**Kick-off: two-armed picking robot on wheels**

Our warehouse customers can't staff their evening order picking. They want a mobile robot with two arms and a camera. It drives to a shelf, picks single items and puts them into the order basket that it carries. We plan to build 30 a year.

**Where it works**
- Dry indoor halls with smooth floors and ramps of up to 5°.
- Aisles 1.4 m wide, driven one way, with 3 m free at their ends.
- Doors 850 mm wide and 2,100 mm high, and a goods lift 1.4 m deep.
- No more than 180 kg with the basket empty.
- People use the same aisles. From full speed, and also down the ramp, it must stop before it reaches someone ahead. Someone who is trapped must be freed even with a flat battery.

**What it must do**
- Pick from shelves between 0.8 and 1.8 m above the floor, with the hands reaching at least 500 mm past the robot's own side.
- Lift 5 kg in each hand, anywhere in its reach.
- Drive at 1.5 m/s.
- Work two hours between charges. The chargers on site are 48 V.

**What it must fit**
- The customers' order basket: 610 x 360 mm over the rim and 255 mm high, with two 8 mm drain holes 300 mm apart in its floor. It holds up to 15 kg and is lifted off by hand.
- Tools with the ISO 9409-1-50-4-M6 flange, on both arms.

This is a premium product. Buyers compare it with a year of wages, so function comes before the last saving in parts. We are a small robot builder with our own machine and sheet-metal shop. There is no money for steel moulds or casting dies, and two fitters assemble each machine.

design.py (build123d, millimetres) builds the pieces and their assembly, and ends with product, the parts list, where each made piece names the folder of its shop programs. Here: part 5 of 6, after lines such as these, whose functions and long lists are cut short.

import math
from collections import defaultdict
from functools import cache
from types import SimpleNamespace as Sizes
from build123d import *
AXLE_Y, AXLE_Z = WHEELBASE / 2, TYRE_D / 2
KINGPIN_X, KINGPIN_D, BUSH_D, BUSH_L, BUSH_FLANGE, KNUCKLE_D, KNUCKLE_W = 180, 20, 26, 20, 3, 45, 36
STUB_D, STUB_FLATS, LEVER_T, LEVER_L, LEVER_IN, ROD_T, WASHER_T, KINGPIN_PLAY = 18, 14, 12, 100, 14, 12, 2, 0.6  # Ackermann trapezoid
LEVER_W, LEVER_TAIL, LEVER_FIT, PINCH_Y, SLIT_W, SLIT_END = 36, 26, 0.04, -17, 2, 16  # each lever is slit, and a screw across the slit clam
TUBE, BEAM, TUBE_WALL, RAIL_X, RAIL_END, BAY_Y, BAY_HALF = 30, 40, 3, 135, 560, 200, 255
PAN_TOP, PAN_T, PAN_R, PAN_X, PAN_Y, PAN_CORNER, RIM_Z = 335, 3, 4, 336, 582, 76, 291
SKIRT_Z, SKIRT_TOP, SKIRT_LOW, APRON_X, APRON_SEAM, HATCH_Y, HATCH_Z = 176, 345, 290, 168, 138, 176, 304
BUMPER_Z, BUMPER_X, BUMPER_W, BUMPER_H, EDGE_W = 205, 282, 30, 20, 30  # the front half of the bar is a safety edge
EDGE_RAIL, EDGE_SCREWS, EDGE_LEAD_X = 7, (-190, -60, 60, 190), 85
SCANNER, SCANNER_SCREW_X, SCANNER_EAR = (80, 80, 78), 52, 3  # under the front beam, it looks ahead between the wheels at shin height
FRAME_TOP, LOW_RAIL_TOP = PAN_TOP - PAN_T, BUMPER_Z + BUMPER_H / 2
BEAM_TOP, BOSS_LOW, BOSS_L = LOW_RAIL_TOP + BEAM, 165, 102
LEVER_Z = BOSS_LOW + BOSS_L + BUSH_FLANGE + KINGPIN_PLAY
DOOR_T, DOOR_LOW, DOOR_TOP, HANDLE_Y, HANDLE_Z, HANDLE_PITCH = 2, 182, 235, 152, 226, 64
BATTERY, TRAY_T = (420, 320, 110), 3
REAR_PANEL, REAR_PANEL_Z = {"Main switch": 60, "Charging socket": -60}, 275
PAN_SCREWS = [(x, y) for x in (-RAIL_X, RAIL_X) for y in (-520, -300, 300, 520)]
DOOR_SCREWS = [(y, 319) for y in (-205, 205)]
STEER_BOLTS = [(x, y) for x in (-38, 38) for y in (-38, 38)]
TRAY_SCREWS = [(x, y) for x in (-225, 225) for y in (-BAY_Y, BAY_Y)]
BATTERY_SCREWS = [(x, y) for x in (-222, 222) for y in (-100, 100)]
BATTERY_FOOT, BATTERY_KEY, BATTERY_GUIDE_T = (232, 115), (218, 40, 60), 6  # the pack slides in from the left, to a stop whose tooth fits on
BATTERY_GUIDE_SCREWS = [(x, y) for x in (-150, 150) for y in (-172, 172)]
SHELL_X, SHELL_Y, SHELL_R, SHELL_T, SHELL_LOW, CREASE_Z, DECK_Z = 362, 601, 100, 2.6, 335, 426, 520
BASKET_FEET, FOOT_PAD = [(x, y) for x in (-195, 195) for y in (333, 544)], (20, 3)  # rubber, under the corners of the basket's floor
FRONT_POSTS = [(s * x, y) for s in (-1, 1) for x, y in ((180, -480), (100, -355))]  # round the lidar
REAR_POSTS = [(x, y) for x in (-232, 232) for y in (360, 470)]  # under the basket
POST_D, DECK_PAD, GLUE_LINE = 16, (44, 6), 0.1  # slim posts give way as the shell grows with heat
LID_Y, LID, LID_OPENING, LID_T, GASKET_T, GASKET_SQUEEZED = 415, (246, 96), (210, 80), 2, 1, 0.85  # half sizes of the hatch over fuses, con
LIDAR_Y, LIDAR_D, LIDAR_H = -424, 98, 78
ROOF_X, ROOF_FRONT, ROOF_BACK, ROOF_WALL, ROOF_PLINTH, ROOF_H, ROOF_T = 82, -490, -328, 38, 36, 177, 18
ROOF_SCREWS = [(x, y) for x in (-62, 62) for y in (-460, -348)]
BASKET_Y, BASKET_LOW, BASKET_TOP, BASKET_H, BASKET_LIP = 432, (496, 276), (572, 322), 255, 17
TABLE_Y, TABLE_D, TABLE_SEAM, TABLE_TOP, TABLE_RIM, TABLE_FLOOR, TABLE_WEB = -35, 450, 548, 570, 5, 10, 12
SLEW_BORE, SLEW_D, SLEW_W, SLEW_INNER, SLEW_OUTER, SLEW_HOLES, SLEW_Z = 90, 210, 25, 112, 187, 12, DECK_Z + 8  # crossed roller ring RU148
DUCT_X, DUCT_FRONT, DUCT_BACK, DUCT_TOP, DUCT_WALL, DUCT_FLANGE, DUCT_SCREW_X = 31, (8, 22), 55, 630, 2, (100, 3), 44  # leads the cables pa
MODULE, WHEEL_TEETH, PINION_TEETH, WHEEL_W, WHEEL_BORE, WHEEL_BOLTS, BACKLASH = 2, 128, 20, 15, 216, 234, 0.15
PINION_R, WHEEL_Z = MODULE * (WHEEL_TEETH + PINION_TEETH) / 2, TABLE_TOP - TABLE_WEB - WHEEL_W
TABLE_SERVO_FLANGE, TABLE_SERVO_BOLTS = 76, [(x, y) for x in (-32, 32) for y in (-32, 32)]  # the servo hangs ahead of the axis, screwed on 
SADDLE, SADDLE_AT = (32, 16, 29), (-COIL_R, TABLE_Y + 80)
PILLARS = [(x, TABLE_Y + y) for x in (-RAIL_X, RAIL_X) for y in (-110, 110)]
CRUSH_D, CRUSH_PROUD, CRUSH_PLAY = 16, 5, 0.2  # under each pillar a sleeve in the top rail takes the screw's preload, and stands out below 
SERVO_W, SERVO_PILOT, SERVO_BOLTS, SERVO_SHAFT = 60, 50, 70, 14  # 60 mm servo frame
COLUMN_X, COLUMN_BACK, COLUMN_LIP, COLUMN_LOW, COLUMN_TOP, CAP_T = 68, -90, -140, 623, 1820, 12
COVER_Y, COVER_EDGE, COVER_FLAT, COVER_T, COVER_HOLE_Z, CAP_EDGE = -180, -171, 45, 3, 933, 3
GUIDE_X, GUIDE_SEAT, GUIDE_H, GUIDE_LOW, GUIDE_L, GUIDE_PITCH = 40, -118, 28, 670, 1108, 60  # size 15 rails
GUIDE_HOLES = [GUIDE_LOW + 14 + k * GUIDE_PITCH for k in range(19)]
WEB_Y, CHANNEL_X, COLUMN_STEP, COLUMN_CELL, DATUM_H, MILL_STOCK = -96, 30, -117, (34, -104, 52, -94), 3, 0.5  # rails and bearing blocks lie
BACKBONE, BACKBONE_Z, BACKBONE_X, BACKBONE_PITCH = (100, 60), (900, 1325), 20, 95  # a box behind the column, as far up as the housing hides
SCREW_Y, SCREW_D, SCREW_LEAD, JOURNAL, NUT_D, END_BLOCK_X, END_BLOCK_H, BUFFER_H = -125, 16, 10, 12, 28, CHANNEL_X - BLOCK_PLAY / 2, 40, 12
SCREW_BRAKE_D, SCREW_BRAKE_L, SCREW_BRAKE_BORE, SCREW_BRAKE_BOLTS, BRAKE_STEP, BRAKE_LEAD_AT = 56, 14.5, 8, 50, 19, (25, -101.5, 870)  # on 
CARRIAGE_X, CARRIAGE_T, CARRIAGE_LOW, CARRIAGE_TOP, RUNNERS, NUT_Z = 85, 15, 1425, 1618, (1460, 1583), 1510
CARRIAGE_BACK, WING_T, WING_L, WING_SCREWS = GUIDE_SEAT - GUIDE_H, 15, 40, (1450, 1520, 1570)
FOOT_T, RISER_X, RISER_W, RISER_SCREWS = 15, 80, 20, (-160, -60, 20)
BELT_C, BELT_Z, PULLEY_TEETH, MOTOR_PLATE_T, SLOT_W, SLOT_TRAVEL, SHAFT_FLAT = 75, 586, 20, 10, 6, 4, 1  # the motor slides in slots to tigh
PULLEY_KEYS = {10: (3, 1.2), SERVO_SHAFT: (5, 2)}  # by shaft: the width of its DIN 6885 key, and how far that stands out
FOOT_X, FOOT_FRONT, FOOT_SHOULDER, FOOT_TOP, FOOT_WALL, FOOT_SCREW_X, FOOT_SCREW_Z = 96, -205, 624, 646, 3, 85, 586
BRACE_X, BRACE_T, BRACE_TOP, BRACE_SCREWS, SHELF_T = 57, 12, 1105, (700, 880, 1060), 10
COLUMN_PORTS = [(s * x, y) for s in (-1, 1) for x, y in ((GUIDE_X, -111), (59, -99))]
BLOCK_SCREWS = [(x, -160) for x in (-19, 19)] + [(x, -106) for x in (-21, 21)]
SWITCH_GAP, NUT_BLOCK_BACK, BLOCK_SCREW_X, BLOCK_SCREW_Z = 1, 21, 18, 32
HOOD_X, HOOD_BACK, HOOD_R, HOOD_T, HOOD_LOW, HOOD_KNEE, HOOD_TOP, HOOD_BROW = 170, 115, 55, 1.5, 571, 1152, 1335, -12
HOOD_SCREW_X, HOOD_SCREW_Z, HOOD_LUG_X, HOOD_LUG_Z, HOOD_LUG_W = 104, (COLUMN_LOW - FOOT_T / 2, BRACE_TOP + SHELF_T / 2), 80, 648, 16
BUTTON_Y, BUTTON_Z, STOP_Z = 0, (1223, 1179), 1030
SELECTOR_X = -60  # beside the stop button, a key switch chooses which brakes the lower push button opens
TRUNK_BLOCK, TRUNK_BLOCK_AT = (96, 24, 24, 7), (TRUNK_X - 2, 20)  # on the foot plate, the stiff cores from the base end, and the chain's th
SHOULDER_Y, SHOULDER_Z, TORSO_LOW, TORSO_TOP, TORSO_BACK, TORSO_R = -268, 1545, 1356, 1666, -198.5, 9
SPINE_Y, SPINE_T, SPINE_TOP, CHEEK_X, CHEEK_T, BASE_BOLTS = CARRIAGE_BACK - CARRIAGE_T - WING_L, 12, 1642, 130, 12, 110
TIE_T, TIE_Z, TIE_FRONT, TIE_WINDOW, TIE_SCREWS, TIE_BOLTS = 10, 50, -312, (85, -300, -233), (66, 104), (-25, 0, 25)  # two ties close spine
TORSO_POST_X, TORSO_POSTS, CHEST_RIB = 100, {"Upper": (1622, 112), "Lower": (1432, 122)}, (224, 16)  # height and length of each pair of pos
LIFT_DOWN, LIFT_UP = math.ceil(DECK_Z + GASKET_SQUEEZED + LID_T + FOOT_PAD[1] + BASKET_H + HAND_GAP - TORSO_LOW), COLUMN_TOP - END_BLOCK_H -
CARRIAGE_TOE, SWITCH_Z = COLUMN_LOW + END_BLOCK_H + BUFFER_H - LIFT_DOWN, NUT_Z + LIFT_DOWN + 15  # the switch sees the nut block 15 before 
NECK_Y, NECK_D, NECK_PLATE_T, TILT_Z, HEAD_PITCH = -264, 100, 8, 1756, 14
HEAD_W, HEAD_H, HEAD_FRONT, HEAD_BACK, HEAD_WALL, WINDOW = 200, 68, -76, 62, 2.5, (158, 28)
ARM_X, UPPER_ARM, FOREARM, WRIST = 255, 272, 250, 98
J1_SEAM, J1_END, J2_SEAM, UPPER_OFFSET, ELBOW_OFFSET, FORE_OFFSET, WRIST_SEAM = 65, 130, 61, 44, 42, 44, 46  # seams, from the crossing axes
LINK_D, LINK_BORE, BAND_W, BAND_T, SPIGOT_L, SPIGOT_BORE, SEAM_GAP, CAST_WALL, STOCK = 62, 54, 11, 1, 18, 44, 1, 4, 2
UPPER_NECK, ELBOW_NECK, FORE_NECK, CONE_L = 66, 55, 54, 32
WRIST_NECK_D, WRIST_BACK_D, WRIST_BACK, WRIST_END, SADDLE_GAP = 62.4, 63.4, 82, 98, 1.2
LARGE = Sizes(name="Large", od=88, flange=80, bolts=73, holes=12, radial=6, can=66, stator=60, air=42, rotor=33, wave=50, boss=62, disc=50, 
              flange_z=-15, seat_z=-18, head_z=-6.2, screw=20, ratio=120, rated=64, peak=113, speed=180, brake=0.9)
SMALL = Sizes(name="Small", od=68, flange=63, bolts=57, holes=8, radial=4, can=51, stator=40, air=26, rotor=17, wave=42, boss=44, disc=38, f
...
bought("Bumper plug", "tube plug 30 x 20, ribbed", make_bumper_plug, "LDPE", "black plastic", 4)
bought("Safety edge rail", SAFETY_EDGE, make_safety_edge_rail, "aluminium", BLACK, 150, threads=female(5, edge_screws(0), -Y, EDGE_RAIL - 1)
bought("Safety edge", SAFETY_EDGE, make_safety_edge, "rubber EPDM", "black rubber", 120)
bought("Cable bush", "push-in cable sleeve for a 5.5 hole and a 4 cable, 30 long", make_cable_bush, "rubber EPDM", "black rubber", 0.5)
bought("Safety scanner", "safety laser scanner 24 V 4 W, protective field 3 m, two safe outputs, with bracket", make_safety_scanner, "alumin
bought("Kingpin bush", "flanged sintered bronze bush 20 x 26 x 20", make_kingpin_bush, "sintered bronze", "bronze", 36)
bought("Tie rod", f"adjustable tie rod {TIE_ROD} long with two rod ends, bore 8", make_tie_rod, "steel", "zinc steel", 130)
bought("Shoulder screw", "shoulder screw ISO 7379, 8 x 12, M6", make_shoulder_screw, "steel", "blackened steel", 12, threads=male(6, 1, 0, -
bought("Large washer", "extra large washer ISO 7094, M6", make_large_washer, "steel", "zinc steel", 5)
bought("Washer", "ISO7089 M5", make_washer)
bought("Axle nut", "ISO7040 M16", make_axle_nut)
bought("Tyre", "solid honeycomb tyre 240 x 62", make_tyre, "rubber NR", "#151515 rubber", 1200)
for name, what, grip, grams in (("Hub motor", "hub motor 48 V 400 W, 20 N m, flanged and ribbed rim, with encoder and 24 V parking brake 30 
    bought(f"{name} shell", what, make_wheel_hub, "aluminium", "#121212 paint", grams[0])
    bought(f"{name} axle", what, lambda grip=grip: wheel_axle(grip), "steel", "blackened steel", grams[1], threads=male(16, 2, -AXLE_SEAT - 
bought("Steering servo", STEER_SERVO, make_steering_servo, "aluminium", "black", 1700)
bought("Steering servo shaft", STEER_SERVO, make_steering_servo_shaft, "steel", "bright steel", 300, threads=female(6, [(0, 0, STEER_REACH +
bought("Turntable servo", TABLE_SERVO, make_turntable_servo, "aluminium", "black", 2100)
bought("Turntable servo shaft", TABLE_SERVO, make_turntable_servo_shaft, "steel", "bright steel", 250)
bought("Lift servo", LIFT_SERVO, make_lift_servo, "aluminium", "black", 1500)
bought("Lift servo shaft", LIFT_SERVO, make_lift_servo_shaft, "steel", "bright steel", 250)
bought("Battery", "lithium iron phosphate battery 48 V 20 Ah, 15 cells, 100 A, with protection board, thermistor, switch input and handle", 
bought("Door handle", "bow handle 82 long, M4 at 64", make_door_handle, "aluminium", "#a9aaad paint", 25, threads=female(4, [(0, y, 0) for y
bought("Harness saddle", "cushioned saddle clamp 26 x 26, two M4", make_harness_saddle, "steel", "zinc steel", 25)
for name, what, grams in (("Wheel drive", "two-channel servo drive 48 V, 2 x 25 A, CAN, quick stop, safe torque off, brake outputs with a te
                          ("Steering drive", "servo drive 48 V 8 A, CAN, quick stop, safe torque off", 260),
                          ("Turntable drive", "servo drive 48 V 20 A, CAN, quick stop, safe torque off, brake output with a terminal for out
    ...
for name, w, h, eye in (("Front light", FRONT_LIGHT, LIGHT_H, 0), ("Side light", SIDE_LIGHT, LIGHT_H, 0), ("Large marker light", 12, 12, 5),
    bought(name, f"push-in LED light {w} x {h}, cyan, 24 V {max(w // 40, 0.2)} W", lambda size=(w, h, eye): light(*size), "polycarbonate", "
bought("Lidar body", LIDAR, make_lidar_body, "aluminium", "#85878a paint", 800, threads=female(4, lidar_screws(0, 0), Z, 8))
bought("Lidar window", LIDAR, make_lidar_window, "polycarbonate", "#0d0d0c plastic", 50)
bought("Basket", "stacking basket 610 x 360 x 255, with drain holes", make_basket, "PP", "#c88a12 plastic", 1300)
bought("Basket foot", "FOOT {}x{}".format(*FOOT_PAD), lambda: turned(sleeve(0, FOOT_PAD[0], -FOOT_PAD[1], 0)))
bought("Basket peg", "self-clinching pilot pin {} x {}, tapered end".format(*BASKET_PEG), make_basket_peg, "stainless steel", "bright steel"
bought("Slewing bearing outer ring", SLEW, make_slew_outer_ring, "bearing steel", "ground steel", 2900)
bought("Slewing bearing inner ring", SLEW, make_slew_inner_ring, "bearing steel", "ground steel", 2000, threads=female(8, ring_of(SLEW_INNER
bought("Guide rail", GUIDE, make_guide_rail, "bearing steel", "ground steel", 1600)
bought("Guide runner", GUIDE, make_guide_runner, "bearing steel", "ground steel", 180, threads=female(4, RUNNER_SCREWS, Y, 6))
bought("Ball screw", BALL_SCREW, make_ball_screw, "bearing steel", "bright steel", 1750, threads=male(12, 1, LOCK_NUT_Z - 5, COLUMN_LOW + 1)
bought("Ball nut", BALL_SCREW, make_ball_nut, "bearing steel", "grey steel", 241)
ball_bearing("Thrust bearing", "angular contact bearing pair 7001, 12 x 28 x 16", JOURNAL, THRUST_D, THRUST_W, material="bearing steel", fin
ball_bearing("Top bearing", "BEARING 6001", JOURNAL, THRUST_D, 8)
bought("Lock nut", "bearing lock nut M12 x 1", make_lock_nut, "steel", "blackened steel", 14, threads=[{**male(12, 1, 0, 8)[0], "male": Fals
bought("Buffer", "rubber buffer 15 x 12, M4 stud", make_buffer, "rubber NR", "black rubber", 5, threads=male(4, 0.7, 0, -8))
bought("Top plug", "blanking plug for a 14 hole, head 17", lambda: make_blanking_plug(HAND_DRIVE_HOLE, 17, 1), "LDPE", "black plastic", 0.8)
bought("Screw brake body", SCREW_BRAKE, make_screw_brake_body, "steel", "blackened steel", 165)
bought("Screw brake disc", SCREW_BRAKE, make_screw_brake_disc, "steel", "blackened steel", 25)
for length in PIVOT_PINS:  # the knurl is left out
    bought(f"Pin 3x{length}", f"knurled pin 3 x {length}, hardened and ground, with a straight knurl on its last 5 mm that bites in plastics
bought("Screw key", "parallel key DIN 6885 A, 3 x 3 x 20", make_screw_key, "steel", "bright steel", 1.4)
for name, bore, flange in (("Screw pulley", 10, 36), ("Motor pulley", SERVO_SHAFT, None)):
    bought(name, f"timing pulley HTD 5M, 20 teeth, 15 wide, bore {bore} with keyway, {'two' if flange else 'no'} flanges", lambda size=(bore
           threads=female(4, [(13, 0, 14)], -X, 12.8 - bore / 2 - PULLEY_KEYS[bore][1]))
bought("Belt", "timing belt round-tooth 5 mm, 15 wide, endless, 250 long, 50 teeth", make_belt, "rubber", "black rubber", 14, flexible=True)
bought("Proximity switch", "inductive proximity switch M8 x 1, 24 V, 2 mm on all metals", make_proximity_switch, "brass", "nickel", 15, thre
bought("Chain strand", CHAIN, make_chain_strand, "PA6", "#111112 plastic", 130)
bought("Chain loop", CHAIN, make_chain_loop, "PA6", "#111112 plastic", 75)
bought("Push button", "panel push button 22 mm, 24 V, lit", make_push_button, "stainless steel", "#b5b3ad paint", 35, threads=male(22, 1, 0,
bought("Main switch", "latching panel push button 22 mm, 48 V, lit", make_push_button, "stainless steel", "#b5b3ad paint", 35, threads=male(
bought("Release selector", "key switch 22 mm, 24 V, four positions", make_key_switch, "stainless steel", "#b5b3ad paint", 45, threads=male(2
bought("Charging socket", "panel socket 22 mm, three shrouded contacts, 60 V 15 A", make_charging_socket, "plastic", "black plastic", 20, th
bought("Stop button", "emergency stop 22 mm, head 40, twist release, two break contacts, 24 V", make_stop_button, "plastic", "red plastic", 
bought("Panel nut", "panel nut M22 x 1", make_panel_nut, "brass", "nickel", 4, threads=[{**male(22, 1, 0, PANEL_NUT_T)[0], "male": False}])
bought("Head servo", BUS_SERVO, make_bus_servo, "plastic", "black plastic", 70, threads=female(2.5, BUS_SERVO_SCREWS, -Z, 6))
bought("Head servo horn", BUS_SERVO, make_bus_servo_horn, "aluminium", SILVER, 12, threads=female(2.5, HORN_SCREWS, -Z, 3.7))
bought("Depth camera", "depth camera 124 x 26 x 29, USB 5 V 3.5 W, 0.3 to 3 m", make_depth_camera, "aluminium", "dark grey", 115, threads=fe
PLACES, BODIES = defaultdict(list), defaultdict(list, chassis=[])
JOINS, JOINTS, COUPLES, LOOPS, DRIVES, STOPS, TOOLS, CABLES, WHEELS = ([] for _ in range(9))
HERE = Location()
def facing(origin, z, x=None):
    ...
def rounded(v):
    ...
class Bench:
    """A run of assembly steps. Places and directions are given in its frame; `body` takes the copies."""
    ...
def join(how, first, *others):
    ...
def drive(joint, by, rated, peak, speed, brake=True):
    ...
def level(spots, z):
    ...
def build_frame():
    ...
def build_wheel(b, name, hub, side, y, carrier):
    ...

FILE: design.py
def build_base(b):
    frame, bosses, bumper = build_frame()
    b.group("frame", frame)
    for s in (-1, 1):
        join("press", b.put("Bumper plug", facing((s * (BUMPER_X - 4), -RAIL_END - BUMPER_W / 2, BUMPER_Z), X * s, Y), X * s, 20), bumper)
    edge = b.at(Pos(0, -RAIL_END - BUMPER_W, BUMPER_Z))
    join("glue", *edge.unit([("Safety edge rail", None), ("Safety edge", None)], HERE, -Y, 20))  # it comes bonded to its rail
    edge.screws("cap", 5, 35, edge_screws(BUMPER_W), Y)
    join("press", bumper, edge.put("Cable bush", facing((EDGE_LEAD_X, BUMPER_W, 0), Y), Y, BUMPER_W + 5))
    lever_top, rod_z = LEVER_Z + LEVER_T, LEVER_Z - ROD_T
    for s, side in ((1, "left"), (-1, "right")):
        k = b.at(Pos(s * KINGPIN_X, -AXLE_Y, 0), f"{side} knuckle")
        join("press", bosses[s], k.put("Kingpin bush", Pos(0, 0, BOSS_LOW + BOSS_L), Z, 25, "chassis"), k.put("Kingpin bush", facing((0, 0, BOSS_LOW), -Z), -Z, 25, "chassis"))
        k.put("Knuckle", Pos(0, 0, AXLE_Z), -Z, 130)
        k.put("Steering arm", Pos(0, 0, LEVER_Z) if s > 0 else facing((0, 0, lever_top), -Z, -X), Z, LEVER_T + 3)
        k.put("Large washer", Pos(0, 0, lever_top), Z, 10)
        k.screws("cap", 6, 12, [(0, 0, lever_top + WASHER_T)], Z)
        k.screws("cap", 6, 35, [(s * LEVER_W / 2, PINCH_Y, LEVER_Z + LEVER_T / 2)], X * s)
        k.joint(f"{side} kingpin", "chassis", k.body, (0, 0, AXLE_Z))
        build_wheel(b, f"front {side}", "Front hub", s, -AXLE_Y, k.body)
        build_wheel(b, f"rear {side}", "Hub motor", s, AXLE_Y, "chassis")
    floor = b.aside()
    pan = floor.put("Chassis pan")
    floor.clinch_nuts(pan, 4, level(UNIT_SCREWS, FRAME_TOP), -Z)
    for s in (-1, 1):
        floor.clinch_nuts(pan, 4, [(s * (PAN_X - PAN_T), y, z) for y, z in DOOR_SCREWS], X * -s)
    for name, x in REAR_PANEL.items():
        floor.panel_part(name, facing((x, PAN_Y, REAR_PANEL_Z), Y), PAN_T)
    floor.many("Shell post", [Pos(x, y, PAN_TOP) for x, y in FRONT_POSTS + REAR_POSTS], Z, 20)
    floor.screws("cap", 5, 12, level(FRONT_POSTS + REAR_POSTS, FRAME_TOP), -Z)
    b.group("pan", floor, Z, 170)
    b.screws("button", 5, 16, level(PAN_SCREWS, PAN_TOP), Z)
    st = b.at(Pos(0, -AXLE_Y, 0))
    drive("steering", st.unit([("Steering servo", None), ("Steering servo shaft", "pitman")], facing((0, 0, PAN_TOP), -Z, X), Z, 70), 30, 45, 60, brake=False)
    st.screws("cap", 6, 16, level(STEER_BOLTS, PAN_TOP + 8), Z)
    st.joint("steering", "chassis", "pitman", (0, 0, LEVER_Z), span=(-25, 25))
    pitman = st.aside(Pos(0, 0, LEVER_Z), "pitman")
    pitman.put("Pitman arm")
    pitman.screws("cap", 6, 35, [(LEVER_W / 2, PINCH_Y, LEVER_T / 2)], X)
    st.group("pitman arm", pitman, [(0, 0, -LEVER_T - 1), (0, 60, 0), (0, 0, -270)])
    st.put("Large washer", Pos(0, 0, LEVER_Z - WASHER_T), -Z, 80, "pitman")
    st.screws("cap", 6, 12, [(0, 0, LEVER_Z - WASHER_T)], -Z, "pitman", 80)
    for s, side in ((1, "left"), (-1, "right")):
        rod, ends = f"{side} tie rod", {f"{side} knuckle": s * (KINGPIN_X - LEVER_IN), "pitman": s * LEVER_IN}
        st.put("Tie rod", facing((s * LEVER_IN, LEVER_L, rod_z), Z, X * s), [(0, 0, -20), (s * -70, 0, 0), (0, 0, -230)], body=rod)
        for body, x in ends.items():
            st.put("Shoulder screw", facing((x, LEVER_L, LEVER_Z), -Z), -Z, 120, body)
        st.joint(f"{side} rod end", f"{side} knuckle", rod, (s * (KINGPIN_X - LEVER_IN), LEVER_L, rod_z + ROD_T / 2))  # both ends are ball joints that only turn about z
        LOOPS.append({"between": [rod, "pitman"], "at": st.point((s * LEVER_IN, LEVER_L, rod_z + ROD_T / 2)), "axis": [0, 0, 1]})
    st.put("Safety scanner", Pos(0, 0, LOW_RAIL_TOP), -Z, 130)
    st.screws("button", 5, 16, scanner_screws(LOW_RAIL_TOP - SCANNER_EAR), -Z)
    b.many("Pillar", [Pos(x, y, PAN_TOP) for x, y in PILLARS], Z)
    b.screws("cap", 8, 55, level(PILLARS, FRAME_TOP - TUBE - CRUSH_PROUD), -Z)
    tray = b.aside(Pos(0, 0, SKIRT_Z - TUBE))
    tray.clinch_nuts(tray.put("Battery tray", Pos(0, 0, -TRAY_T)), 5, level(BATTERY_SCREWS + BATTERY_GUIDE_SCREWS, -TRAY_T), -Z)
    tray.put("Battery guide", HERE, Z, 20)
    tray.screws("button", 5, 12, level(BATTERY_GUIDE_SCREWS, BATTERY_GUIDE_T), Z)
    tray.put("Battery", HERE, X, 500)
    tray.screws("button", 5, 10, level(BATTERY_SCREWS, 3), Z)
    b.group("battery", tray, -Z, 130)
    b.at(tray.frame).screws("button", 5, 16, level(TRAY_SCREWS, -TRAY_T), -Z)
    for name, (_, *places) in BASE_UNITS.items():
        b.many(name, [Pos(*at, PAN_TOP) for at in places], Z)
    b.put("Harness saddle", Pos(*SADDLE_AT, PAN_TOP), Z)
    b.screws("button", 4, 8, level(UNIT_SCREWS, PAN_TOP + 2), Z)
    for s, side in ((1, "left"), (-1, "right")):
        door = b.aside(facing((s * PAN_X, 0, 0), X * s, Y * s))
        door.put("Battery door")
        door.many("Door handle", [Pos(u, HANDLE_Z, DOOR_T) for u in (-HANDLE_Y, HANDLE_Y)], Z, 20)
        door.screws("button", 4, 8, level(handle_screws(), 0), -Z)
        b.group(f"{side} door", door, X * s, 30)
        b.at(door.frame).screws("button", 4, 8, level(DOOR_SCREWS, DOOR_T), Z)
    pads = b.many("Deck pad", [Pos(x, y, POST_TOP) for x, y in FRONT_POSTS], Z, 20)
    b.screws("sunk", 5, 16, level(FRONT_POSTS, POST_TOP + DECK_PAD[1]), Z)
    top = b.aside()
    shell = top.put("Base shell")
    join("glue", shell, *pads, *top.many("Deck pad", [Pos(x, y, POST_TOP) for x, y in REAR_POSTS], -Z, 190))
    for out, dots in LIGHTS:
        face = top.at(skirt_plane(out).location)
        join("glue", shell, face.put("Side light" if out.X else "Front light", HERE, Z, 10))
        for u, size in dots:
            join("press", shell, *face.many("Large marker light" if size > 10 else "Small marker light", [Pos(-u, 0, 0), Pos(u, 0, 0)], Z, 10))
    mast = top.aside(Pos(0, 0, DECK_Z))
    mast.inserts(mast.put("Lidar roof"), 4, level(ROOF_SCREWS, 0))
    mast.unit([("Lidar body", None), ("Lidar window", None)], Pos(0, LIDAR_Y, ROOF_PLINTH), -Y, 130)
    mast.screws("cap", 4, 12, lidar_screws(ROOF_PLINTH - 5), -Z)
    top.group("lidar", mast, Z, 20)
    top.screws("button", 4, 12, level(ROOF_SCREWS, DECK_Z - SHELL_T), -Z)
    b.group("shell", top, Z, 200)
    b.put("Hatch gasket", Pos(0, 0, DECK_Z), Z, 20)
    hatch = b.aside(Pos(0, 0, DECK_Z + GASKET_SQUEEZED))
    lid = hatch.put("Hatch lid")
    join("press", lid, *hatch.many("Basket peg", [Pos(at) for at in basket_pegs(0)], -Z, 20))
    b.group("hatch", hatch, Z, 20)
    b.screws("button", 5, 20, level(REAR_POSTS, DECK_Z + GASKET_SQUEEZED + LID_T), Z)
    return lid


def build_turntable(b):
    t, web, floor = b.at(Pos(0, TABLE_Y, 0)), TABLE_TOP - TABLE_WEB, DECK_Z + TABLE_FLOOR
    low = t.aside()
    ring = low.put("Lower ring")
    seat = Pos(0, -PINION_R, 0) * Rot(0, 0, -90)
    mesh = seat * Rot(0, 0, 180 / PINION_TEETH)
    motor = low.aside(body="pinion")
    case, shaft = motor.step([motor.copy("Turntable servo", seat * Pos(0, 0, DECK_Z), "chassis"), motor.copy("Turntable servo shaft", mesh * Pos(0, 0, DECK_Z))], None, 0)
    pinion = motor.put("Pinion", mesh * Pos(0, 0, PINION_Z), Z, 30)
    motor.at(mesh).screws("set", 5, 6, [(SERVO_SHAFT / 2 + 2 + 6, 0, PINION_Z + 5.5)], X)
    low.group("turntable motor", motor, -Z, 50)
    low.at(seat).screws("cap", 5, 18, level(TABLE_SERVO_BOLTS, DECK_Z - 8), -Z)
    t.group("lower ring", low, Z, 200)
    b.screws("cap", 8, 25, level(PILLARS, floor), Z)
    join("press", t.put("Deck seal", Pos(0, 0, DECK_Z), in_place="opened"), ring)  # stretched over the ring and let go
    t.unit([("Slewing bearing outer ring", None), ("Slewing bearing inner ring", "turntable")], Pos(0, 0, SLEW_Z), Z, 40)
    t.screws("cap", 8, 25, ring_of(SLEW_OUTER, SLEW_HOLES, SLEW_Z + SLEW_W - 8.6), Z)
    high = t.aside(body="turntable")
    high.put("Upper ring")
    wheel = high.put("Gear wheel", Pos(0, 0, WHEEL_Z), -Z, 20)
    high.screws("cap", 6, 25, ring_of(WHEEL_BOLTS, 6, WHEEL_Z), -Z)
    t.group("upper ring", high, Z, 40)
    t.screws("sunk", 8, 30, ring_of(SLEW_INNER, SLEW_HOLES, TABLE_TOP), Z, "turntable")
    t.put("Cable guide", HERE, Z, 35, "turntable")
    t.screws("button", 4, 10, duct_screws(TABLE_TOP + DUCT_FLANGE[1]), Z, "turntable")
    t.joint("turntable", "chassis", "turntable", (0, 0, SLEW_Z + SLEW_W / 2), span=(-180, 180))
    t.joint("pinion", "chassis", "pinion", (0, -PINION_R, DECK_Z))
    COUPLES.append({"follows": "pinion", "drive": "turntable", "ratio": -WHEEL_TEETH / PINION_TEETH, "between": [pinion, wheel]})
    drive("turntable", (case, shaft), 85, 250, 60)

def build_lift(b):
    c = b.aside(body="turntable")
    c.put("Column")
    c.many("Brace", [Pos(x, 0, 0) for x in (-BRACE_X, BRACE_X)], Y, 20)
    c.screws("cap", 6, 30, [(x, COLUMN_STEP + 9, z) for x in (-BRACE_X, BRACE_X) for z in BRACE_SCREWS], -Y)
    c.put("Proximity switch", facing((0, SCREW_Y + NUT_BLOCK_BACK + SWITCH_GAP, SWITCH_Z), Y), Y, 15)
    box = c.aside()
    join("crimp", box.put("Backbone", Pos(0, COLUMN_BACK + BACKBONE[1] / 2, BACKBONE_Z[0])), *box.many("Rivet nut", [facing((x, COLUMN_BACK, z), -Y) for x, z in BACKBONE_SCREWS], -Y, 15))
    c.group("backbone", box, Y, 130)
    c.screws("button", 5, 16, [(x, WEB_Y - MILL_STOCK, z) for x, z in BACKBONE_SCREWS], -Y)
    c.many("Guide rail", [Pos(x, GUIDE_SEAT, GUIDE_LOW) for x in (-GUIDE_X, GUIDE_X)], -Y, 30)
    c.screws("cap", 4, 16, [(x, GUIDE_SEAT - 9.7, z) for x in (-GUIDE_X, GUIDE_X) for z in GUIDE_HOLES], -Y)
    for z in RUNNERS:
        c.many("Guide runner", [Pos(x, GUIDE_SEAT, z) for x in (-GUIDE_X, GUIDE_X)], Z, COLUMN_TOP + 35 - z, "carriage")
    screw = c.aside(Pos(0, SCREW_Y, 0), "lift screw")
    spindle, nut = screw.step([screw.copy("Ball screw"), screw.copy("Ball nut", Pos(0, 0, NUT_Z), "carriage")], None, 0)
    screw.put("Nut block", Pos(0, 0, NUT_Z), Z, 320, "carriage")
    screw.screws("cap", 5, 20, ring_of(38, 4, NUT_Z - 10), -Z, "carriage")
    blocks = []
    for piece, place, way in (("End block", Pos(0, 0, COLUMN_LOW), -Z), ("Top block", facing((0, 0, COLUMN_TOP), -Z, -X), Z)):
        blocks.append(screw.put(piece, place, way, 100, "turntable"))
        blocks.append(screw.at(place).put("Buffer", Pos(0, BUFFER_Y - SCREW_Y, END_BLOCK_H), Z, 12, "turntable"))
    for name, z, way, seat in (("Thrust bearing", COLUMN_LOW, -Z, blocks[0]), ("Top bearing", TOP_BEARING_Z, Z, None)):
        inner, outer = screw.at(body="turntable").bearing(name, "lift screw", Pos(0, 0, z), way, 70)
        join("press", inner, spindle)
        if seat:  # the top one floats
            join("press", outer, seat)
    screw.put("Lock nut", Pos(0, 0, LOCK_NUT_Z), -Z, 50)
    join("press", spindle, screw.put("Screw key", HERE, X, 10))
    screw.unit([("Screw brake body", "turntable"), ("Screw brake disc", None)], Pos(0, 0, SCREW_BRAKE_Z), Z, 30)
    screw.screws("cap", 3, 20, screw_brake_bolts(SCREW_BRAKE_Z + SCREW_BRAKE_L), Z, "turntable")
    c.group("ball screw", screw, -Y, 90)
    c.screws("sunk", 5, 16, [(x, COLUMN_BACK, z) for x in (-BLOCK_SCREW_X, BLOCK_SCREW_X) for z in BLOCK_HEIGHTS], Y)
    carriage = c.put("Carriage", HERE, -Y, 30, "carriage")
    c.screws("cap", 4, 20, [(x, CARRIAGE_FRONT, z) for x, z in runner_screws()], -Y, "carriage")
    c.screws("cap", 5, 25, [(x, CARRIAGE_FRONT, NUT_Z + z) for x, z in NUT_BLOCK_SCREWS], -Y, "carriage")  # tightened last, at the top of the travel, so that the nut finds the screw
    c.put("Foot plate", HERE, -Z, 50)
    c.screws("cap", 6, 30, level(COLUMN_PORTS + BRACE_FOOT, FOOT_LOW), -Z)
    c.screws("cap", 5, 25, level(BLOCK_SCREWS, FOOT_LOW), -Z)
    c.many("Hood lug", [Pos(x, y, COLUMN_LOW) for x, y in HOOD_LUGS], Z, 20)
    c.screws("sunk", 5, 25, level(HOOD_LUGS, FOOT_LOW), -Z)
    join("press", c.put("Top cap", HERE, Z, 20), c.put("Top plug", Pos(0, SCREW_Y, COLUMN_TOP + CAP_T), Z, 10))
    c.screws("sunk", 6, 25, level(COLUMN_PORTS, COLUMN_TOP + CAP_T), Z)
    m, pulleys = c.aside(), []
    motor = m.unit([("Lift servo", None), ("Lift servo shaft", "lift motor")], facing((0, MOTOR_Y, FOOT_LOW), -Z, -X))
    for bench, name, y, body, shaft in ((m, "Motor pulley", MOTOR_Y, "lift motor", SERVO_SHAFT), (c, "Screw pulley", SCREW_Y, "lift screw", 10)):
        pulleys.append(bench.put(name, Pos(0, y, BELT_Z), -Z, 35, body))
        key = shaft / 2 + PULLEY_KEYS[shaft][1]
        bench.screws("set", 4, int(13 - key), [(key + int(13 - key), y, BELT_Z + 14)], X, body)
        c.joint(body, "turntable", body, (0, y, COLUMN_LOW))
    m.put("Motor plate", Pos(0, MOTOR_Y, FOOT_LOW), -Z, 40)
    m.screws("cap", 5, 16, [(x, MOTOR_Y + y, z) for x, y, z in ring_of(SERVO_BOLTS, 4, FOOT_LOW + 8)], Z)  # in the robot, a long ball-end key frees the motor, which then lifts out with its pulley
    c.group("lift motor", m, -Z, 200)
    c.many("Washer", [Pos(x, y, COLUMN_LOW) for x, y in MOTOR_CLAMPS], Z, 10)
    c.screws("cap", 5, 25, level(MOTOR_CLAMPS, COLUMN_LOW + 1), Z)
    belt = c.put("Belt", Pos(0, SCREW_Y, BELT_Z), in_place="wound")  # looped round the flanged pulley, slid up onto the plain one, and tightened by drawing the motor back
    c.put("Column cover", HERE, -Y, 20)
    c.screws("sunk", 3, 10, [(x, COVER_Y, z) for x, z in COVER_SCREWS], -Y)
    t = b.at(body="turntable")
    t.many("Riser", [Pos(x, 0, 0) for x in (-RISER_X, RISER_X)], Z, 20)
    t.group("lift", c, Z, 70)
    t.screws("sunk", 8, 65, level([(s * RISER_X, y) for s in (-1, 1) for y in RISER_SCREWS], COLUMN_LOW), Z, travel=110)
    t.joint("lift", "turntable", "carriage", (0, CARRIAGE_BACK, NUT_Z), span=(LIFT_DOWN, LIFT_UP), kind="slide", after={"left J1": 90, "right J1": -90})  # hanging arms would meet the deck
    STOPS.extend({"joint": "lift", "at": at, "between": [carriage, buffer]} for at, buffer in ((LIFT_DOWN, blocks[1]), (LIFT_UP, blocks[3])))
    COUPLES.append({"follows": "lift screw", "drive": "lift", "ratio": -360 / SCREW_LEAD, "between": [spindle, nut], "unit": True})
    COUPLES.append({"follows": "lift motor", "drive": "lift screw", "between": pulleys, "belt": belt})
    drive("lift", motor, 700, 2100, 200)
    t.put("Trunk terminal block", facing((*TRUNK_BLOCK_AT, COLUMN_LOW), Z, Y), X, 40)
    t.screws("button", 4, 10, trunk_block_screws(COLUMN_LOW + 2), Z)
    for name, (s, size) in HOOD_UNITS.items():
        face = s * (BRACE_X + BRACE_T / 2)
        t.put(name, facing((face, *HOOD_UNIT_AT), X * s, Z), X * s, 30)
        t.screws("button", 4, 8, [(face + 2 * s, y, z) for y, z in hood_unit_screws()], X * s)
    t.put("Shelf", HERE, Y, 220)
    t.screws("cap", 5, 20, level(BRACE_HEAD, BRACE_TOP + SHELF_T), Z)
    left, back = t.aside(), t.aside()
    left.clinch_nuts(left.put("Left hood side"), 4, [(x, HOOD_INSIDE[0], z) for x, z in CHAIN_FOOT], Y)
    for z in BUTTON_Z:
        left.panel_part("Push button", facing((HOOD_X, BUTTON_Y, z), X), HOOD_T)
    back.put("Hood back")
    back.panel_part("Stop button", facing((0, HOOD_BACK, STOP_Z), Y), HOOD_T)
    back.panel_part("Release selector", facing((SELECTOR_X, HOOD_BACK, STOP_Z), Y), HOOD_T)
    t.group("left hood", left, X, 110)
    t.put("Right hood side", HERE, -X, 110)
    t.group("hood back", back, Y, 220)
    t.screws("button", 4, 10, [(x, COLUMN_BACK, z) for x in (-HOOD_SCREW_X, HOOD_SCREW_X) for z in HOOD_SCREW_Z] + [(x, COLUMN_BACK, HOOD_LUG_Z) for x, _ in HOOD_LUGS], -Y)
    t.screws("button", 4, 12, [(x, HOOD_BACK, z) for x in (-HOOD_SCREW_X, HOOD_SCREW_X) for z in HOOD_SCREW_Z], Y)
    t.put("Foot cover", HERE, -Y, 116)
    t.screws("sunk", 3, 10, [(x, FOOT_FRONT, FOOT_SCREW_Z) for x in (-FOOT_SCREW_X, FOOT_SCREW_X)], -Y)


def build_head(b):
    n = b.at(Pos(0, NECK_Y, 0), "neck")
    n.put("Neck", HERE, Z, 30)
    n.screws("cap", 2.5, 16, [(x, y, NECK_FOOT + 13) for x, y, _ in HORN_SCREWS], Z)
    n.joint("head pan", "carriage", "neck", (0, 0, NECK_FOOT), span=(-90, 90), after={"lift": LIFT_UP})  # lower down, the column leaves it 17 degrees each way
    on_yoke = facing((YOKE_X, 0, TILT_Z), X, Y)
    servo = n.step([n.copy("Head servo", on_yoke), n.copy("Head servo horn", on_yoke * Rot(0, 0, HEAD_PITCH), "head")], -X, 45)
    n.at(on_yoke).screws("cap", 2.5, 8, [(x, y, 3.5) for x, y, _ in BUS_SERVO_SCREWS], Z)
    n.joint("head tilt", "neck", "head", (YOKE_X, 0, TILT_Z), X, (-35 - HEAD_PITCH, 35 - HEAD_PITCH))
    drive("head tilt", servo, 1, 3, 90, brake=False)
    h = n.at(Pos(0, 0, TILT_Z) * Rot(HEAD_PITCH, 0, 0), "head")
    inside, plate = h.aside(), HEAD_FRONT + 9 + CAMERA[1]
    inside.inserts(inside.put("Head frame"), 3, level(HEAD_SCREWS, HEAD_WALL - HEAD_H / 2))
    inside.put("Depth camera", Pos(0, plate, 0), -Y, 20)
    inside.screws("cap", 4, 8, [(x, plate + 3, 0) for x in CAMERA_SCREWS], Y)
    h.group("camera", inside, Z, 60)
    h.screws("cap", 2.5, 12, [(FRAME_X + 7, y, z) for y, z, _ in HORN_SCREWS], X)
    shell = h.put("Head shell", HERE, -Y, 135)
    h.screws("sunk", 3, 10, [(x, y, -HEAD_H / 2) for x, y in HEAD_SCREWS], -Z)
    join("glue", shell, h.put("Head window", facing((0, HEAD_FRONT + 4.5, 0), -Y, X), -Y, 10))


def build_joint(arm, name, frame, s, housing, cap, depth, held, output, clock=0, hub=None):
    """One joint, built aside: the cartridge, its housing, hub and cap. `held` is the housing's body, `output` the body on the other side of the seam."""
    link, rotor, size = arm.aside(frame, held), f"{name} rotor", s.name
    turn, j = Rot(0, 0, clock), arm.aside(frame, held)
    case, disc, wave, seal = j.step([j.copy(f"{size} reducer housing"), j.copy(f"{size} reducer output", turn, output), j.copy(f"{size} wave generator", HERE, rotor), j.copy(f"{size} reducer seal")], None, 0)
    shaft = j.put(f"{size} rotor shaft", HERE, -Z, 30, rotor)
    inner, _ = j.at(body=output).bearing("Rotor bearing", rotor, Pos(0, 0, FRONT_BEARING_Z), Z, 12)
    join("press", inner, shaft)  # the shaft's far end stands on the anvil
    magnets = j.put(f"{size} rotor", HERE, -Z, 45, rotor)  # bonded against the shaft's shoulder, in the open, and cured
    motor = j.aside()
    can = motor.put(f"{size} motor can")
    inner, outer = motor.bearing("Rotor bearing", rotor, Pos(0, 0, CAN_Z), -Z, 10)
    stator, _ = motor.unit([(f"{size} stator", None), (f"{size} winding", None)], HERE, Z, 40)
    j.group(f"{name} motor", motor, -Z, 55)  # in a guided press; the rear bearing has the shaft before the magnets enter the stack
    join("press", inner, shaft)
    join("press", outer, can)
    join("glue", stator, can)  # retaining compound, as on all the bonded seats of a joint
    _, brake_disc = j.unit([(f"{s.brake_name} body", None), (f"{s.brake_name} disc", rotor)], HERE, -Z, 16)
    j.put("Encoder shield", HERE, -Z, 10)
    join("glue", shaft, wave, magnets, brake_disc, j.put("Motor encoder ring", HERE, -Z, 10, rotor))
    tube = j.put("Cable tube", HERE, Z, 90, output)
    join("glue", tube, disc, j.put("Output encoder ring", HERE, -Z, 10, output))
    join("press", tube, j.put("Tube liner", HERE, Z, 90, output))
    j.put("Thermal pad", Pos(0, 0, BOARD_Z), -Z, 10)
    drive_board = j.aside()
    board = drive_board.put("Driver board", facing((0, 0, BOARD_Z), -Z, X))
    for pole, (_, _, angle) in TERMINALS.items():
        join("solder", board, drive_board.put(f"{pole} terminal", facing((*polar(TERMINAL_R, angle), BOARD_Z - BOARD_T), -Z), -Z, 10))
    j.group(f"{name} board", drive_board, -Z, 10)
    j.screws("cap", 2.5, 22, board_screws(BOARD_Z - BOARD_T)[:1], -Z)
    j.put("Lead retainer", HERE, -Z, 15)
    j.screws("cap", 2.5, 25, board_screws(BOARD_Z - BOARD_T - RETAINER_Z[1])[1:], -Z)
    shell = link.put(housing)
    join("press", shell, link.put(diamond_pin(*FLANGE_PIN), Pos(flange_pin(s, s.seat_z - FLANGE_PIN[2])), Z, 25))
    link.group(f"{name} cartridge", j, Z, 80)
    link.screws("cap", 3, s.screw, flange_screws(s, s.head_z), Z)
    out, pinned = link.at(turn, output), link.aside(turn, output)
    flange = pinned.put(hub or f"{size} hub")
    join("press", flange, pinned.put(diamond_pin(*s.pin), facing(output_pin(s, s.face + s.pin[2]), -Z, polar(1, OUTPUT_PIN)), -Z, s.top))
    out.group(f"{name} hub", pinned, Z, s.top)
    out.screws(*(("cap", s.m, 12, output_screws(s, TOOL_Z - 10)) if hub else ("sunk", s.m, output_screw_length(s), output_screws(s, s.top))), Z)
    join("snap", link.put(cap, facing((0, 0, -depth), -Z, X), -Z, 45), shell)
    link.joint(rotor, held, rotor)
    COUPLES.append({"follows": rotor, "drive": name, "ratio": -s.ratio, "between": [wave, disc], "unit": True})
    drive(name, (stator, magnets), s.rated, s.peak, s.speed)
    return link, shell, flange


def build_gripper(g, side):
    """g: the bench at the tool flange's face."""
    g.put(dowel(TOOL_PIN, 12), Pos(0, TOOL_BOLTS / 2, -7), Z, 10)
    g.put("Gripper coupling", HERE, Z, 10)
    g.screws("cap", 6, 16, ring_of(TOOL_BOLTS, 4, COUPLING_T), Z)
    p, rod = g.aside(Rot(0, 0, 90)), f"{side} gripper rod"
    palm = p.put("Gripper palm")
    p.inserts(palm, 3, ring_of(PALM_BOLTS, 4, COLLAR_L) + actuator_ears(COLLAR_L))
    a = p.aside(body=rod)
    actuator = a.unit([("Gripper actuator case", g.body), ("Gripper actuator rod", None)])
    crosshead = a.put("Crosshead", facing((0, 0, CROSSHEAD_Z), -Y, X), Z, 10)
    a.screws("cap", 3, 14, [(0, 0, CROSSHEAD_Z + 4)], Z)
    join("press", crosshead, *a.many(dowel(FORK_PIN, FINGER_W), [facing((x, -FINGER_W / 2, CROSSHEAD_Z), Y) for x in (-FORK_X, FORK_X)], Y, 20))
    p.group(f"{side} actuator", a, -Z, 65)
    p.screws("cap", 3, 30, actuator_ears(ACTUATOR_Z[0] + 3), -Z)
    p.joint(f"{side} grip", g.body, rod, (0, 0, ACTUATOR_Z[1]), -Z, (0, GRIP_STROKE), "slide")
    STOPS.extend({"joint": f"{side} grip", "at": at, "between": actuator} for at in (0, GRIP_STROKE))
    # 118 N or more at each pad: at a friction of 0.5 they hold 118 N, against 49 N for 5 kg at rest and 88 N in the fastest swing
    drive(f"{side} grip", actuator, 800, 850, 8)  # its brake is the screw that locks itself
    on_plane = lambda at, y=0: (at[0], y, at[1])
    for k in (1, 2):
        f = p.at(Rot(0, 0, 180 * (k - 1)))
        outer, inner, tip = (f"{side} finger {k} {part}" for part in ("outer link", "inner link", "tip"))
        slide_on = Vector(*on_plane(polar(12, -FORK_ANGLE)))
        links = []
        for piece, body, pivot, way in (("Inner finger link", inner, INNER_PIVOT, X), ("Outer finger link", outer, OUTER_PIVOT, [slide_on, (45, 0, 0)])):
            link = f.aside(body=body)
            spacer = link.put("Link spacer", Pos(*on_plane(pivot)))
            links.append([link.put(piece, Pos(0, y, 0), Y * math.copysign(1, y), 10) for y in (LINK_Y, -LINK_Y - LINK_T)])
            join("glue", spacer, *links[-1])
            f.group(body, link, way, 45)
        join("press", palm, *[f.put(f"Pin 3x{length}", facing(on_plane(at, -length / 2), Y), Y, 40) for length, at in PIVOT_PINS.items()])
        finger = f.put("Finger tip", HERE, (1, 0, 1), 30, tip)
        for plates, body, pivot in zip(links, (inner, outer), (INNER_PIVOT, OUTER_PIVOT)):
            join("press", f.put(dowel(PIN_D, FINGER_W), facing(on_plane(swung(pivot), -FINGER_W / 2), Y), Y, 20, body), *plates)
            f.joint(body, g.body, body, on_plane(pivot), Y)
        join("glue", f.put("Finger jaw", HERE, -X, 12, tip), finger, f.put("Finger pad", facing((OPENING / 2, 0, PAD_Z[0]), X, Z), -X, 10, tip))
        f.joint(tip, outer, tip, on_plane(swung(OUTER_PIVOT)), Y)
        LOOPS.append({"between": [tip, inner], "at": f.point(on_plane(swung(INNER_PIVOT))), "axis": f.way(Y)})
        LOOPS.append({"type": "slot", "between": [outer, rod], "at": f.point((FORK_X, 0, CROSSHEAD_Z)), "axis": f.way(Y), "along": f.way(slide_on / 12)})
    collar = p.put("Gripper collar", HERE, -Z, 45)
    join("press", collar, p.put("Collar plug", facing((SMALL.od / 2, 0, COLLAR_PLUG_Z), X), X, 8))
    p.screws("cap", 3, 10, ring_of(PALM_BOLTS, 4, COLLAR_L - 4), -Z)
    g.group(f"{side} gripper", p, Z, 30)
    g.radial_screws(3, 8, SMALL.od, 4, COUPLING_T / 2, 20, 0.2)


def arm_frames(s):
    """The frames of J1 to J6: the origin on the seam, z toward the output, x toward the housing's neck."""
    x, upper, elbow = s * ARM_X, SHOULDER_Y - J2_SEAM - UPPER_OFFSET, SHOULDER_Z - UPPER_ARM
    fore, wrist = upper + ELBOW_OFFSET + FORE_OFFSET, elbow - FOREARM
    return [facing((x - s * J1_SEAM, SHOULDER_Y, SHOULDER_Z), X * -s, -Y), facing((x, SHOULDER_Y - J2_SEAM, SHOULDER_Z), Y, -Z), facing((x, upper + ELBOW_OFFSET, elbow), Y, Z),
            facing((x, fore - WRIST_SEAM, wrist), -Y, Z), facing((x, fore - WRIST, wrist - WRIST_SEAM), -Z, Y), facing((x, fore - WRIST - WRIST_SEAM, wrist - WRIST), -Y, Z)]


def arm_bodies(side):
    return ["carriage", *(f"{side} {link}" for link in ("shoulder", "upper arm", "forearm", "wrist 1", "wrist 2", "hand"))]


def build_arm(torso, s, side):
    b, frames, bodies = torso.aside(), arm_frames(s), arm_bodies(side)
    names = [f"{side} J{k}" for k in range(1, 7)]
    for k, name in enumerate(names):
        elbow = dict(span=(-160, 160), after={names[1]: -90 * s})  # the drive turns further, but there the wrist meets the upper arm
        b.at(frames[k]).joint(name, bodies[k], bodies[k + 1], **(elbow if k == 2 else dict(span=(-360, 360))))

    def fasten(bench, m, length, d, z, band, seat):
        bench.radial_screws(m, length, d, 6, z)
        join("press", bench.put(band, Pos(0, 0, z - BAND_W / 2), in_place="opened"), seat)  # a band is stretched over the link and let go

    def saddle(frame, body, shell):
        """The radial screws of a wrist housing's neck, and the cheeks over them."""
        neck = frame * Plane((WRIST - WRIST_SEAM, 0, -WRIST_SEAM), x_dir=Z, z_dir=-X).location
        b.at(neck, body).radial_screws(3, 8, WRIST_NECK_D, 4, RADIAL_Z)
        for turn in (0, 180):
            join("glue", shell, b.at(frame * Pos(0, 0, -WRIST_SEAM) * Rot(turn, 0, 0) * Pos(0, 0, WRIST_SEAM), body).put("Wrist cheek", HERE, Y, 40))  # on transfer tape, which peels off for service

    j1 = b.at(frames[0], "carriage")
    j1.put("Arm base")
    link, shoulder, _ = build_joint(b, names[0], frames[0], LARGE, "Shoulder housing", "Shoulder cap", J1_END, bodies[1], "carriage")
    j1.group(f"{side} shoulder", link, -Z, 30)
    j1.radial_screws(4, 10, LARGE.od, 6, RADIAL_Z)
    link, upper, _ = build_joint(b, names[1], frames[1], LARGE, "Upper arm housing", "Upper arm cap", 78, bodies[2], bodies[1], clock=90)
    b.at(frames[1]).group(f"{side} upper arm", link, -Z, 30)
    fasten(b.at(frames[1] * Rot(0, 0, 90), bodies[1]), 4, 10, LARGE.od - 2 * BAND_T, RADIAL_Z, "Joint band", shoulder)
    seat = LINK_D - 2 * BAND_T
    down = b.at(frames[1] * Plane((UPPER_NECK, 0, -UPPER_OFFSET), x_dir=Z, z_dir=X).location, bodies[2])
    tube = down.put("Upper arm tube", HERE, Z, 25)
    fasten(down, 3, 8, seat, BAND_W / 2, "Tube band", tube)
    link, _, _ = build_joint(b, names[2], frames[2], LARGE, "Elbow housing", "Elbow cap", 76, bodies[2], bodies[3])
    down.group(f"{side} elbow", link, Z, 25)
    fasten(down, 3, 8, seat, UPPER_TUBE - BAND_W / 2, "Tube band", tube)
    root = b.at(frames[2] * facing((0, 0, SEAM_GAP), -Z, -X), bodies[3])
    fasten(b.at(frames[2], bodies[3]), 4, 10, LARGE.od - 2 * BAND_T, RADIAL_Z, "Joint band", root.put("Forearm root", HERE, -Z, 30))
    down = root.at(Plane((FORE_NECK, 0, SEAM_GAP - FORE_OFFSET), x_dir=Z, z_dir=X).location)
    tube = down.put("Forearm tube", HERE, Z, 25)
    fasten(down, 3, 8, seat, BAND_W / 2, "Tube band", tube)
    down.put("Forearm cone", facing((0, 0, FORE_TUBE), -Z, X), Z, 25)
    fasten(down, 3, 8, seat, FORE_TUBE - BAND_W / 2, "Tube band", tube)
    for k in (3, 4, 5):
        link, shell, flange = build_joint(b, names[k], frames[k], SMALL, "Wrist housing", "Wrist cap", WRIST_BACK, bodies[k], bodies[k + 1], *((180, "Tool flange") if k == 5 else ()))
        b.at(frames[k]).group(f"{side} wrist {k - 2}", link, -X, 25)
        saddle(frames[k], bodies[k], shell)
    hand = b.at(frames[5] * Rot(0, 0, 180), bodies[6])
    join("glue", hand.put("Teach button", facing((0, SMALL.od / 2, TEACH_Z), Y), Y, 10), flange)
    build_gripper(hand.at(Pos(0, 0, TOOL_Z)), side)
    TOOLS.append({"on": flange, "at": hand.point((0, 0, TOOL_Z + sum(PAD_Z) / 2)), "payload_kg": 5})
    torso.group(f"{side} arm", b, -Y, 160)
    torso.at(frames[0], "carriage").screws("cap", 6, 25, ring_of(BASE_BOLTS, 4, BASE_L + CHEEK_T), Z)


def build_torso(b):
    t = b.at(body="carriage")
    b.unit([("Chain strand", "turntable"), ("Chain loop", "carriage")], HERE, X, 100)
    b.screws("button", 4, 10, [(x, COLUMN_BACK - 4, z) for x, z in CHAIN_FOOT], -Y, "turntable")
    t.screws("cap", 4, 10, [(CARRIAGE_X + 3, CARRIAGE_FRONT + CARRIAGE_T / 2, z) for z in CHAIN_LUG], X)
    t.many("Wing", [Pos(x, 0, 0) for x in (-WING_X, WING_X)], -Y, 20)
    t.put("Torso back", HERE, -Y, 20)
    spine = t.aside()
    spine.put("Spine plate")
    spine.many("Shoulder cheek", [Pos(x, SHOULDER_Y, SHOULDER_Z) for x in CHEEKS], -Y, 20)
    spine.many("Shoulder tie", [Pos(0, 0, z) for z in TIES], -Y, 110)
    spine.screws("sunk", 5, 25, BOX_SCREWS, Y)
    for z, side in zip(TIES, (-1, 1)):
        spine.screws("cap", 6, 25, tie_bolts(z + side * TIE_T / 2), Z * side)
    spine.put("Torso hub", facing((HUB_AT[0], SPINE_FRONT, HUB_AT[1]), -Y, X), -Y, 20)
    spine.screws("button", 4, 8, [(x, SPINE_FRONT - 2, z) for x, z in unit_screws(HUB_AT, HUB_SIZE)], -Y)
    neck = spine.at(Pos(0, NECK_Y, SPINE_TOP))
    neck.put("Neck plate", HERE, Z, 20)
    neck.screws("sunk", 5, 16, [(x, SPINE_Y - SPINE_T / 2 - NECK_Y, NECK_PLATE_T) for x in NECK_PLATE_SCREWS], Z)
    drive("head pan", neck.unit([("Head servo", None), ("Head servo horn", "neck")], HERE, -Z, 20), 1, 3, 90, brake=False)
    neck.screws("cap", 2.5, 12, [(x, y, NECK_PLATE_T) for x, y, _ in BUS_SERVO_SCREWS], Z)
    t.group("spine", spine, -Y, 90)
    t.screws("cap", 6, 65, [(x, SPINE_FRONT, z) for x in (-WING_X, WING_X) for z in WING_SCREWS], -Y)
    build_head(b)
    build_arm(t, 1, "left")
    build_arm(t, -1, "right")
    ribs = []
    for name, (z, length) in TORSO_POSTS.items():
        stay, sides = t.aside(), (-TORSO_POST_X, TORSO_POST_X)
        ribs.append(stay.put(f"{name} chest rib"))
        stay.many(f"{name} torso post", [facing((x, SPINE_FRONT, z), -Y, X) for x in sides], Y, 20)
        stay.screws("cap", 4, 12, [(x, SPINE_FRONT - length - RIB_SEAT, z) for x in sides], -Y, travel=30)
        t.group(f"{name.lower()} rib", stay, -Y, 130)
    t.screws("button", 4, 25, post_spots(TORSO_BACK), Y)
    join("glue", t.put("Torso front", HERE, -Y, 190), *ribs)  # bonded in place, rim to rim with the back; for service it comes off with ribs and posts


def build_robot():
    b = Bench("chassis")
    lid = build_base(b)
    build_turntable(b)
    build_lift(b)
    build_torso(b)
    feet = b.many("Basket foot", [facing(at, -Z) for at in level(BASKET_FEET, DECK_Z + GASKET_SQUEEZED + LID_T)], Z, 10)
    join("glue", lid, *feet)
    join("rests", b.put("Basket", Pos(0, BASKET_Y, DECK_Z + GASKET_SQUEEZED + LID_T + FOOT_PAD[1]), Z, 100), *feet)
    lay_cables()
    return b.steps

def copies(piece):
    shape = SHAPES[piece]()
    return [place * shape for place in PLACES[piece]]


# ================================================================ cables
def lay(d, corners, finish="black rubber"):
    """A cable of diameter d along corners (body, point), bent at a little over three diameters unless a radius follows the point."""
    ways = [(b[1] - a[1]).normalized() for a, b in zip(corners, corners[1:])]
    marks = [(*corners[0], ways[0])]
    for (body, at, *radius), arriving, leaving in zip(corners[1:], ways, ways[1:]):
        reach = max([3.1 * d, *radius]) * math.tan(math.radians(arriving.get_angle(leaving)) / 2)
        marks += [(body, at - arriving * reach, arriving), (body, at + leaving * reach, leaving)]
    marks.append((*corners[-1], ways[-1]))
    apart = [mark for before, mark in zip([None, *marks], marks) if not before or (mark[1] - before[1]).dot(mark[2]) > 0.5 or mark is marks[-1]]
    CABLES.append({"d": d, "finish": finish, "through": [[body, rounded(at), rounded(way)] for body, at, way in apart]})


def lay_pair(d, corners, apart, finishes=("red rubber", "black rubber")):
    """Two leads side by side, apart along that direction."""
    for side, finish in zip((1, -1), finishes):
        lay(d, [(body, at + apart * (side * 0.55 * d)) for body, at in corners], finish)


def plug(bench, size, k, lift):
    """From socket k of a unit, straight out."""
    x, y, z = socket_at(size, k)
    return bench.marks((x, y, z), (x, y, z + lift))
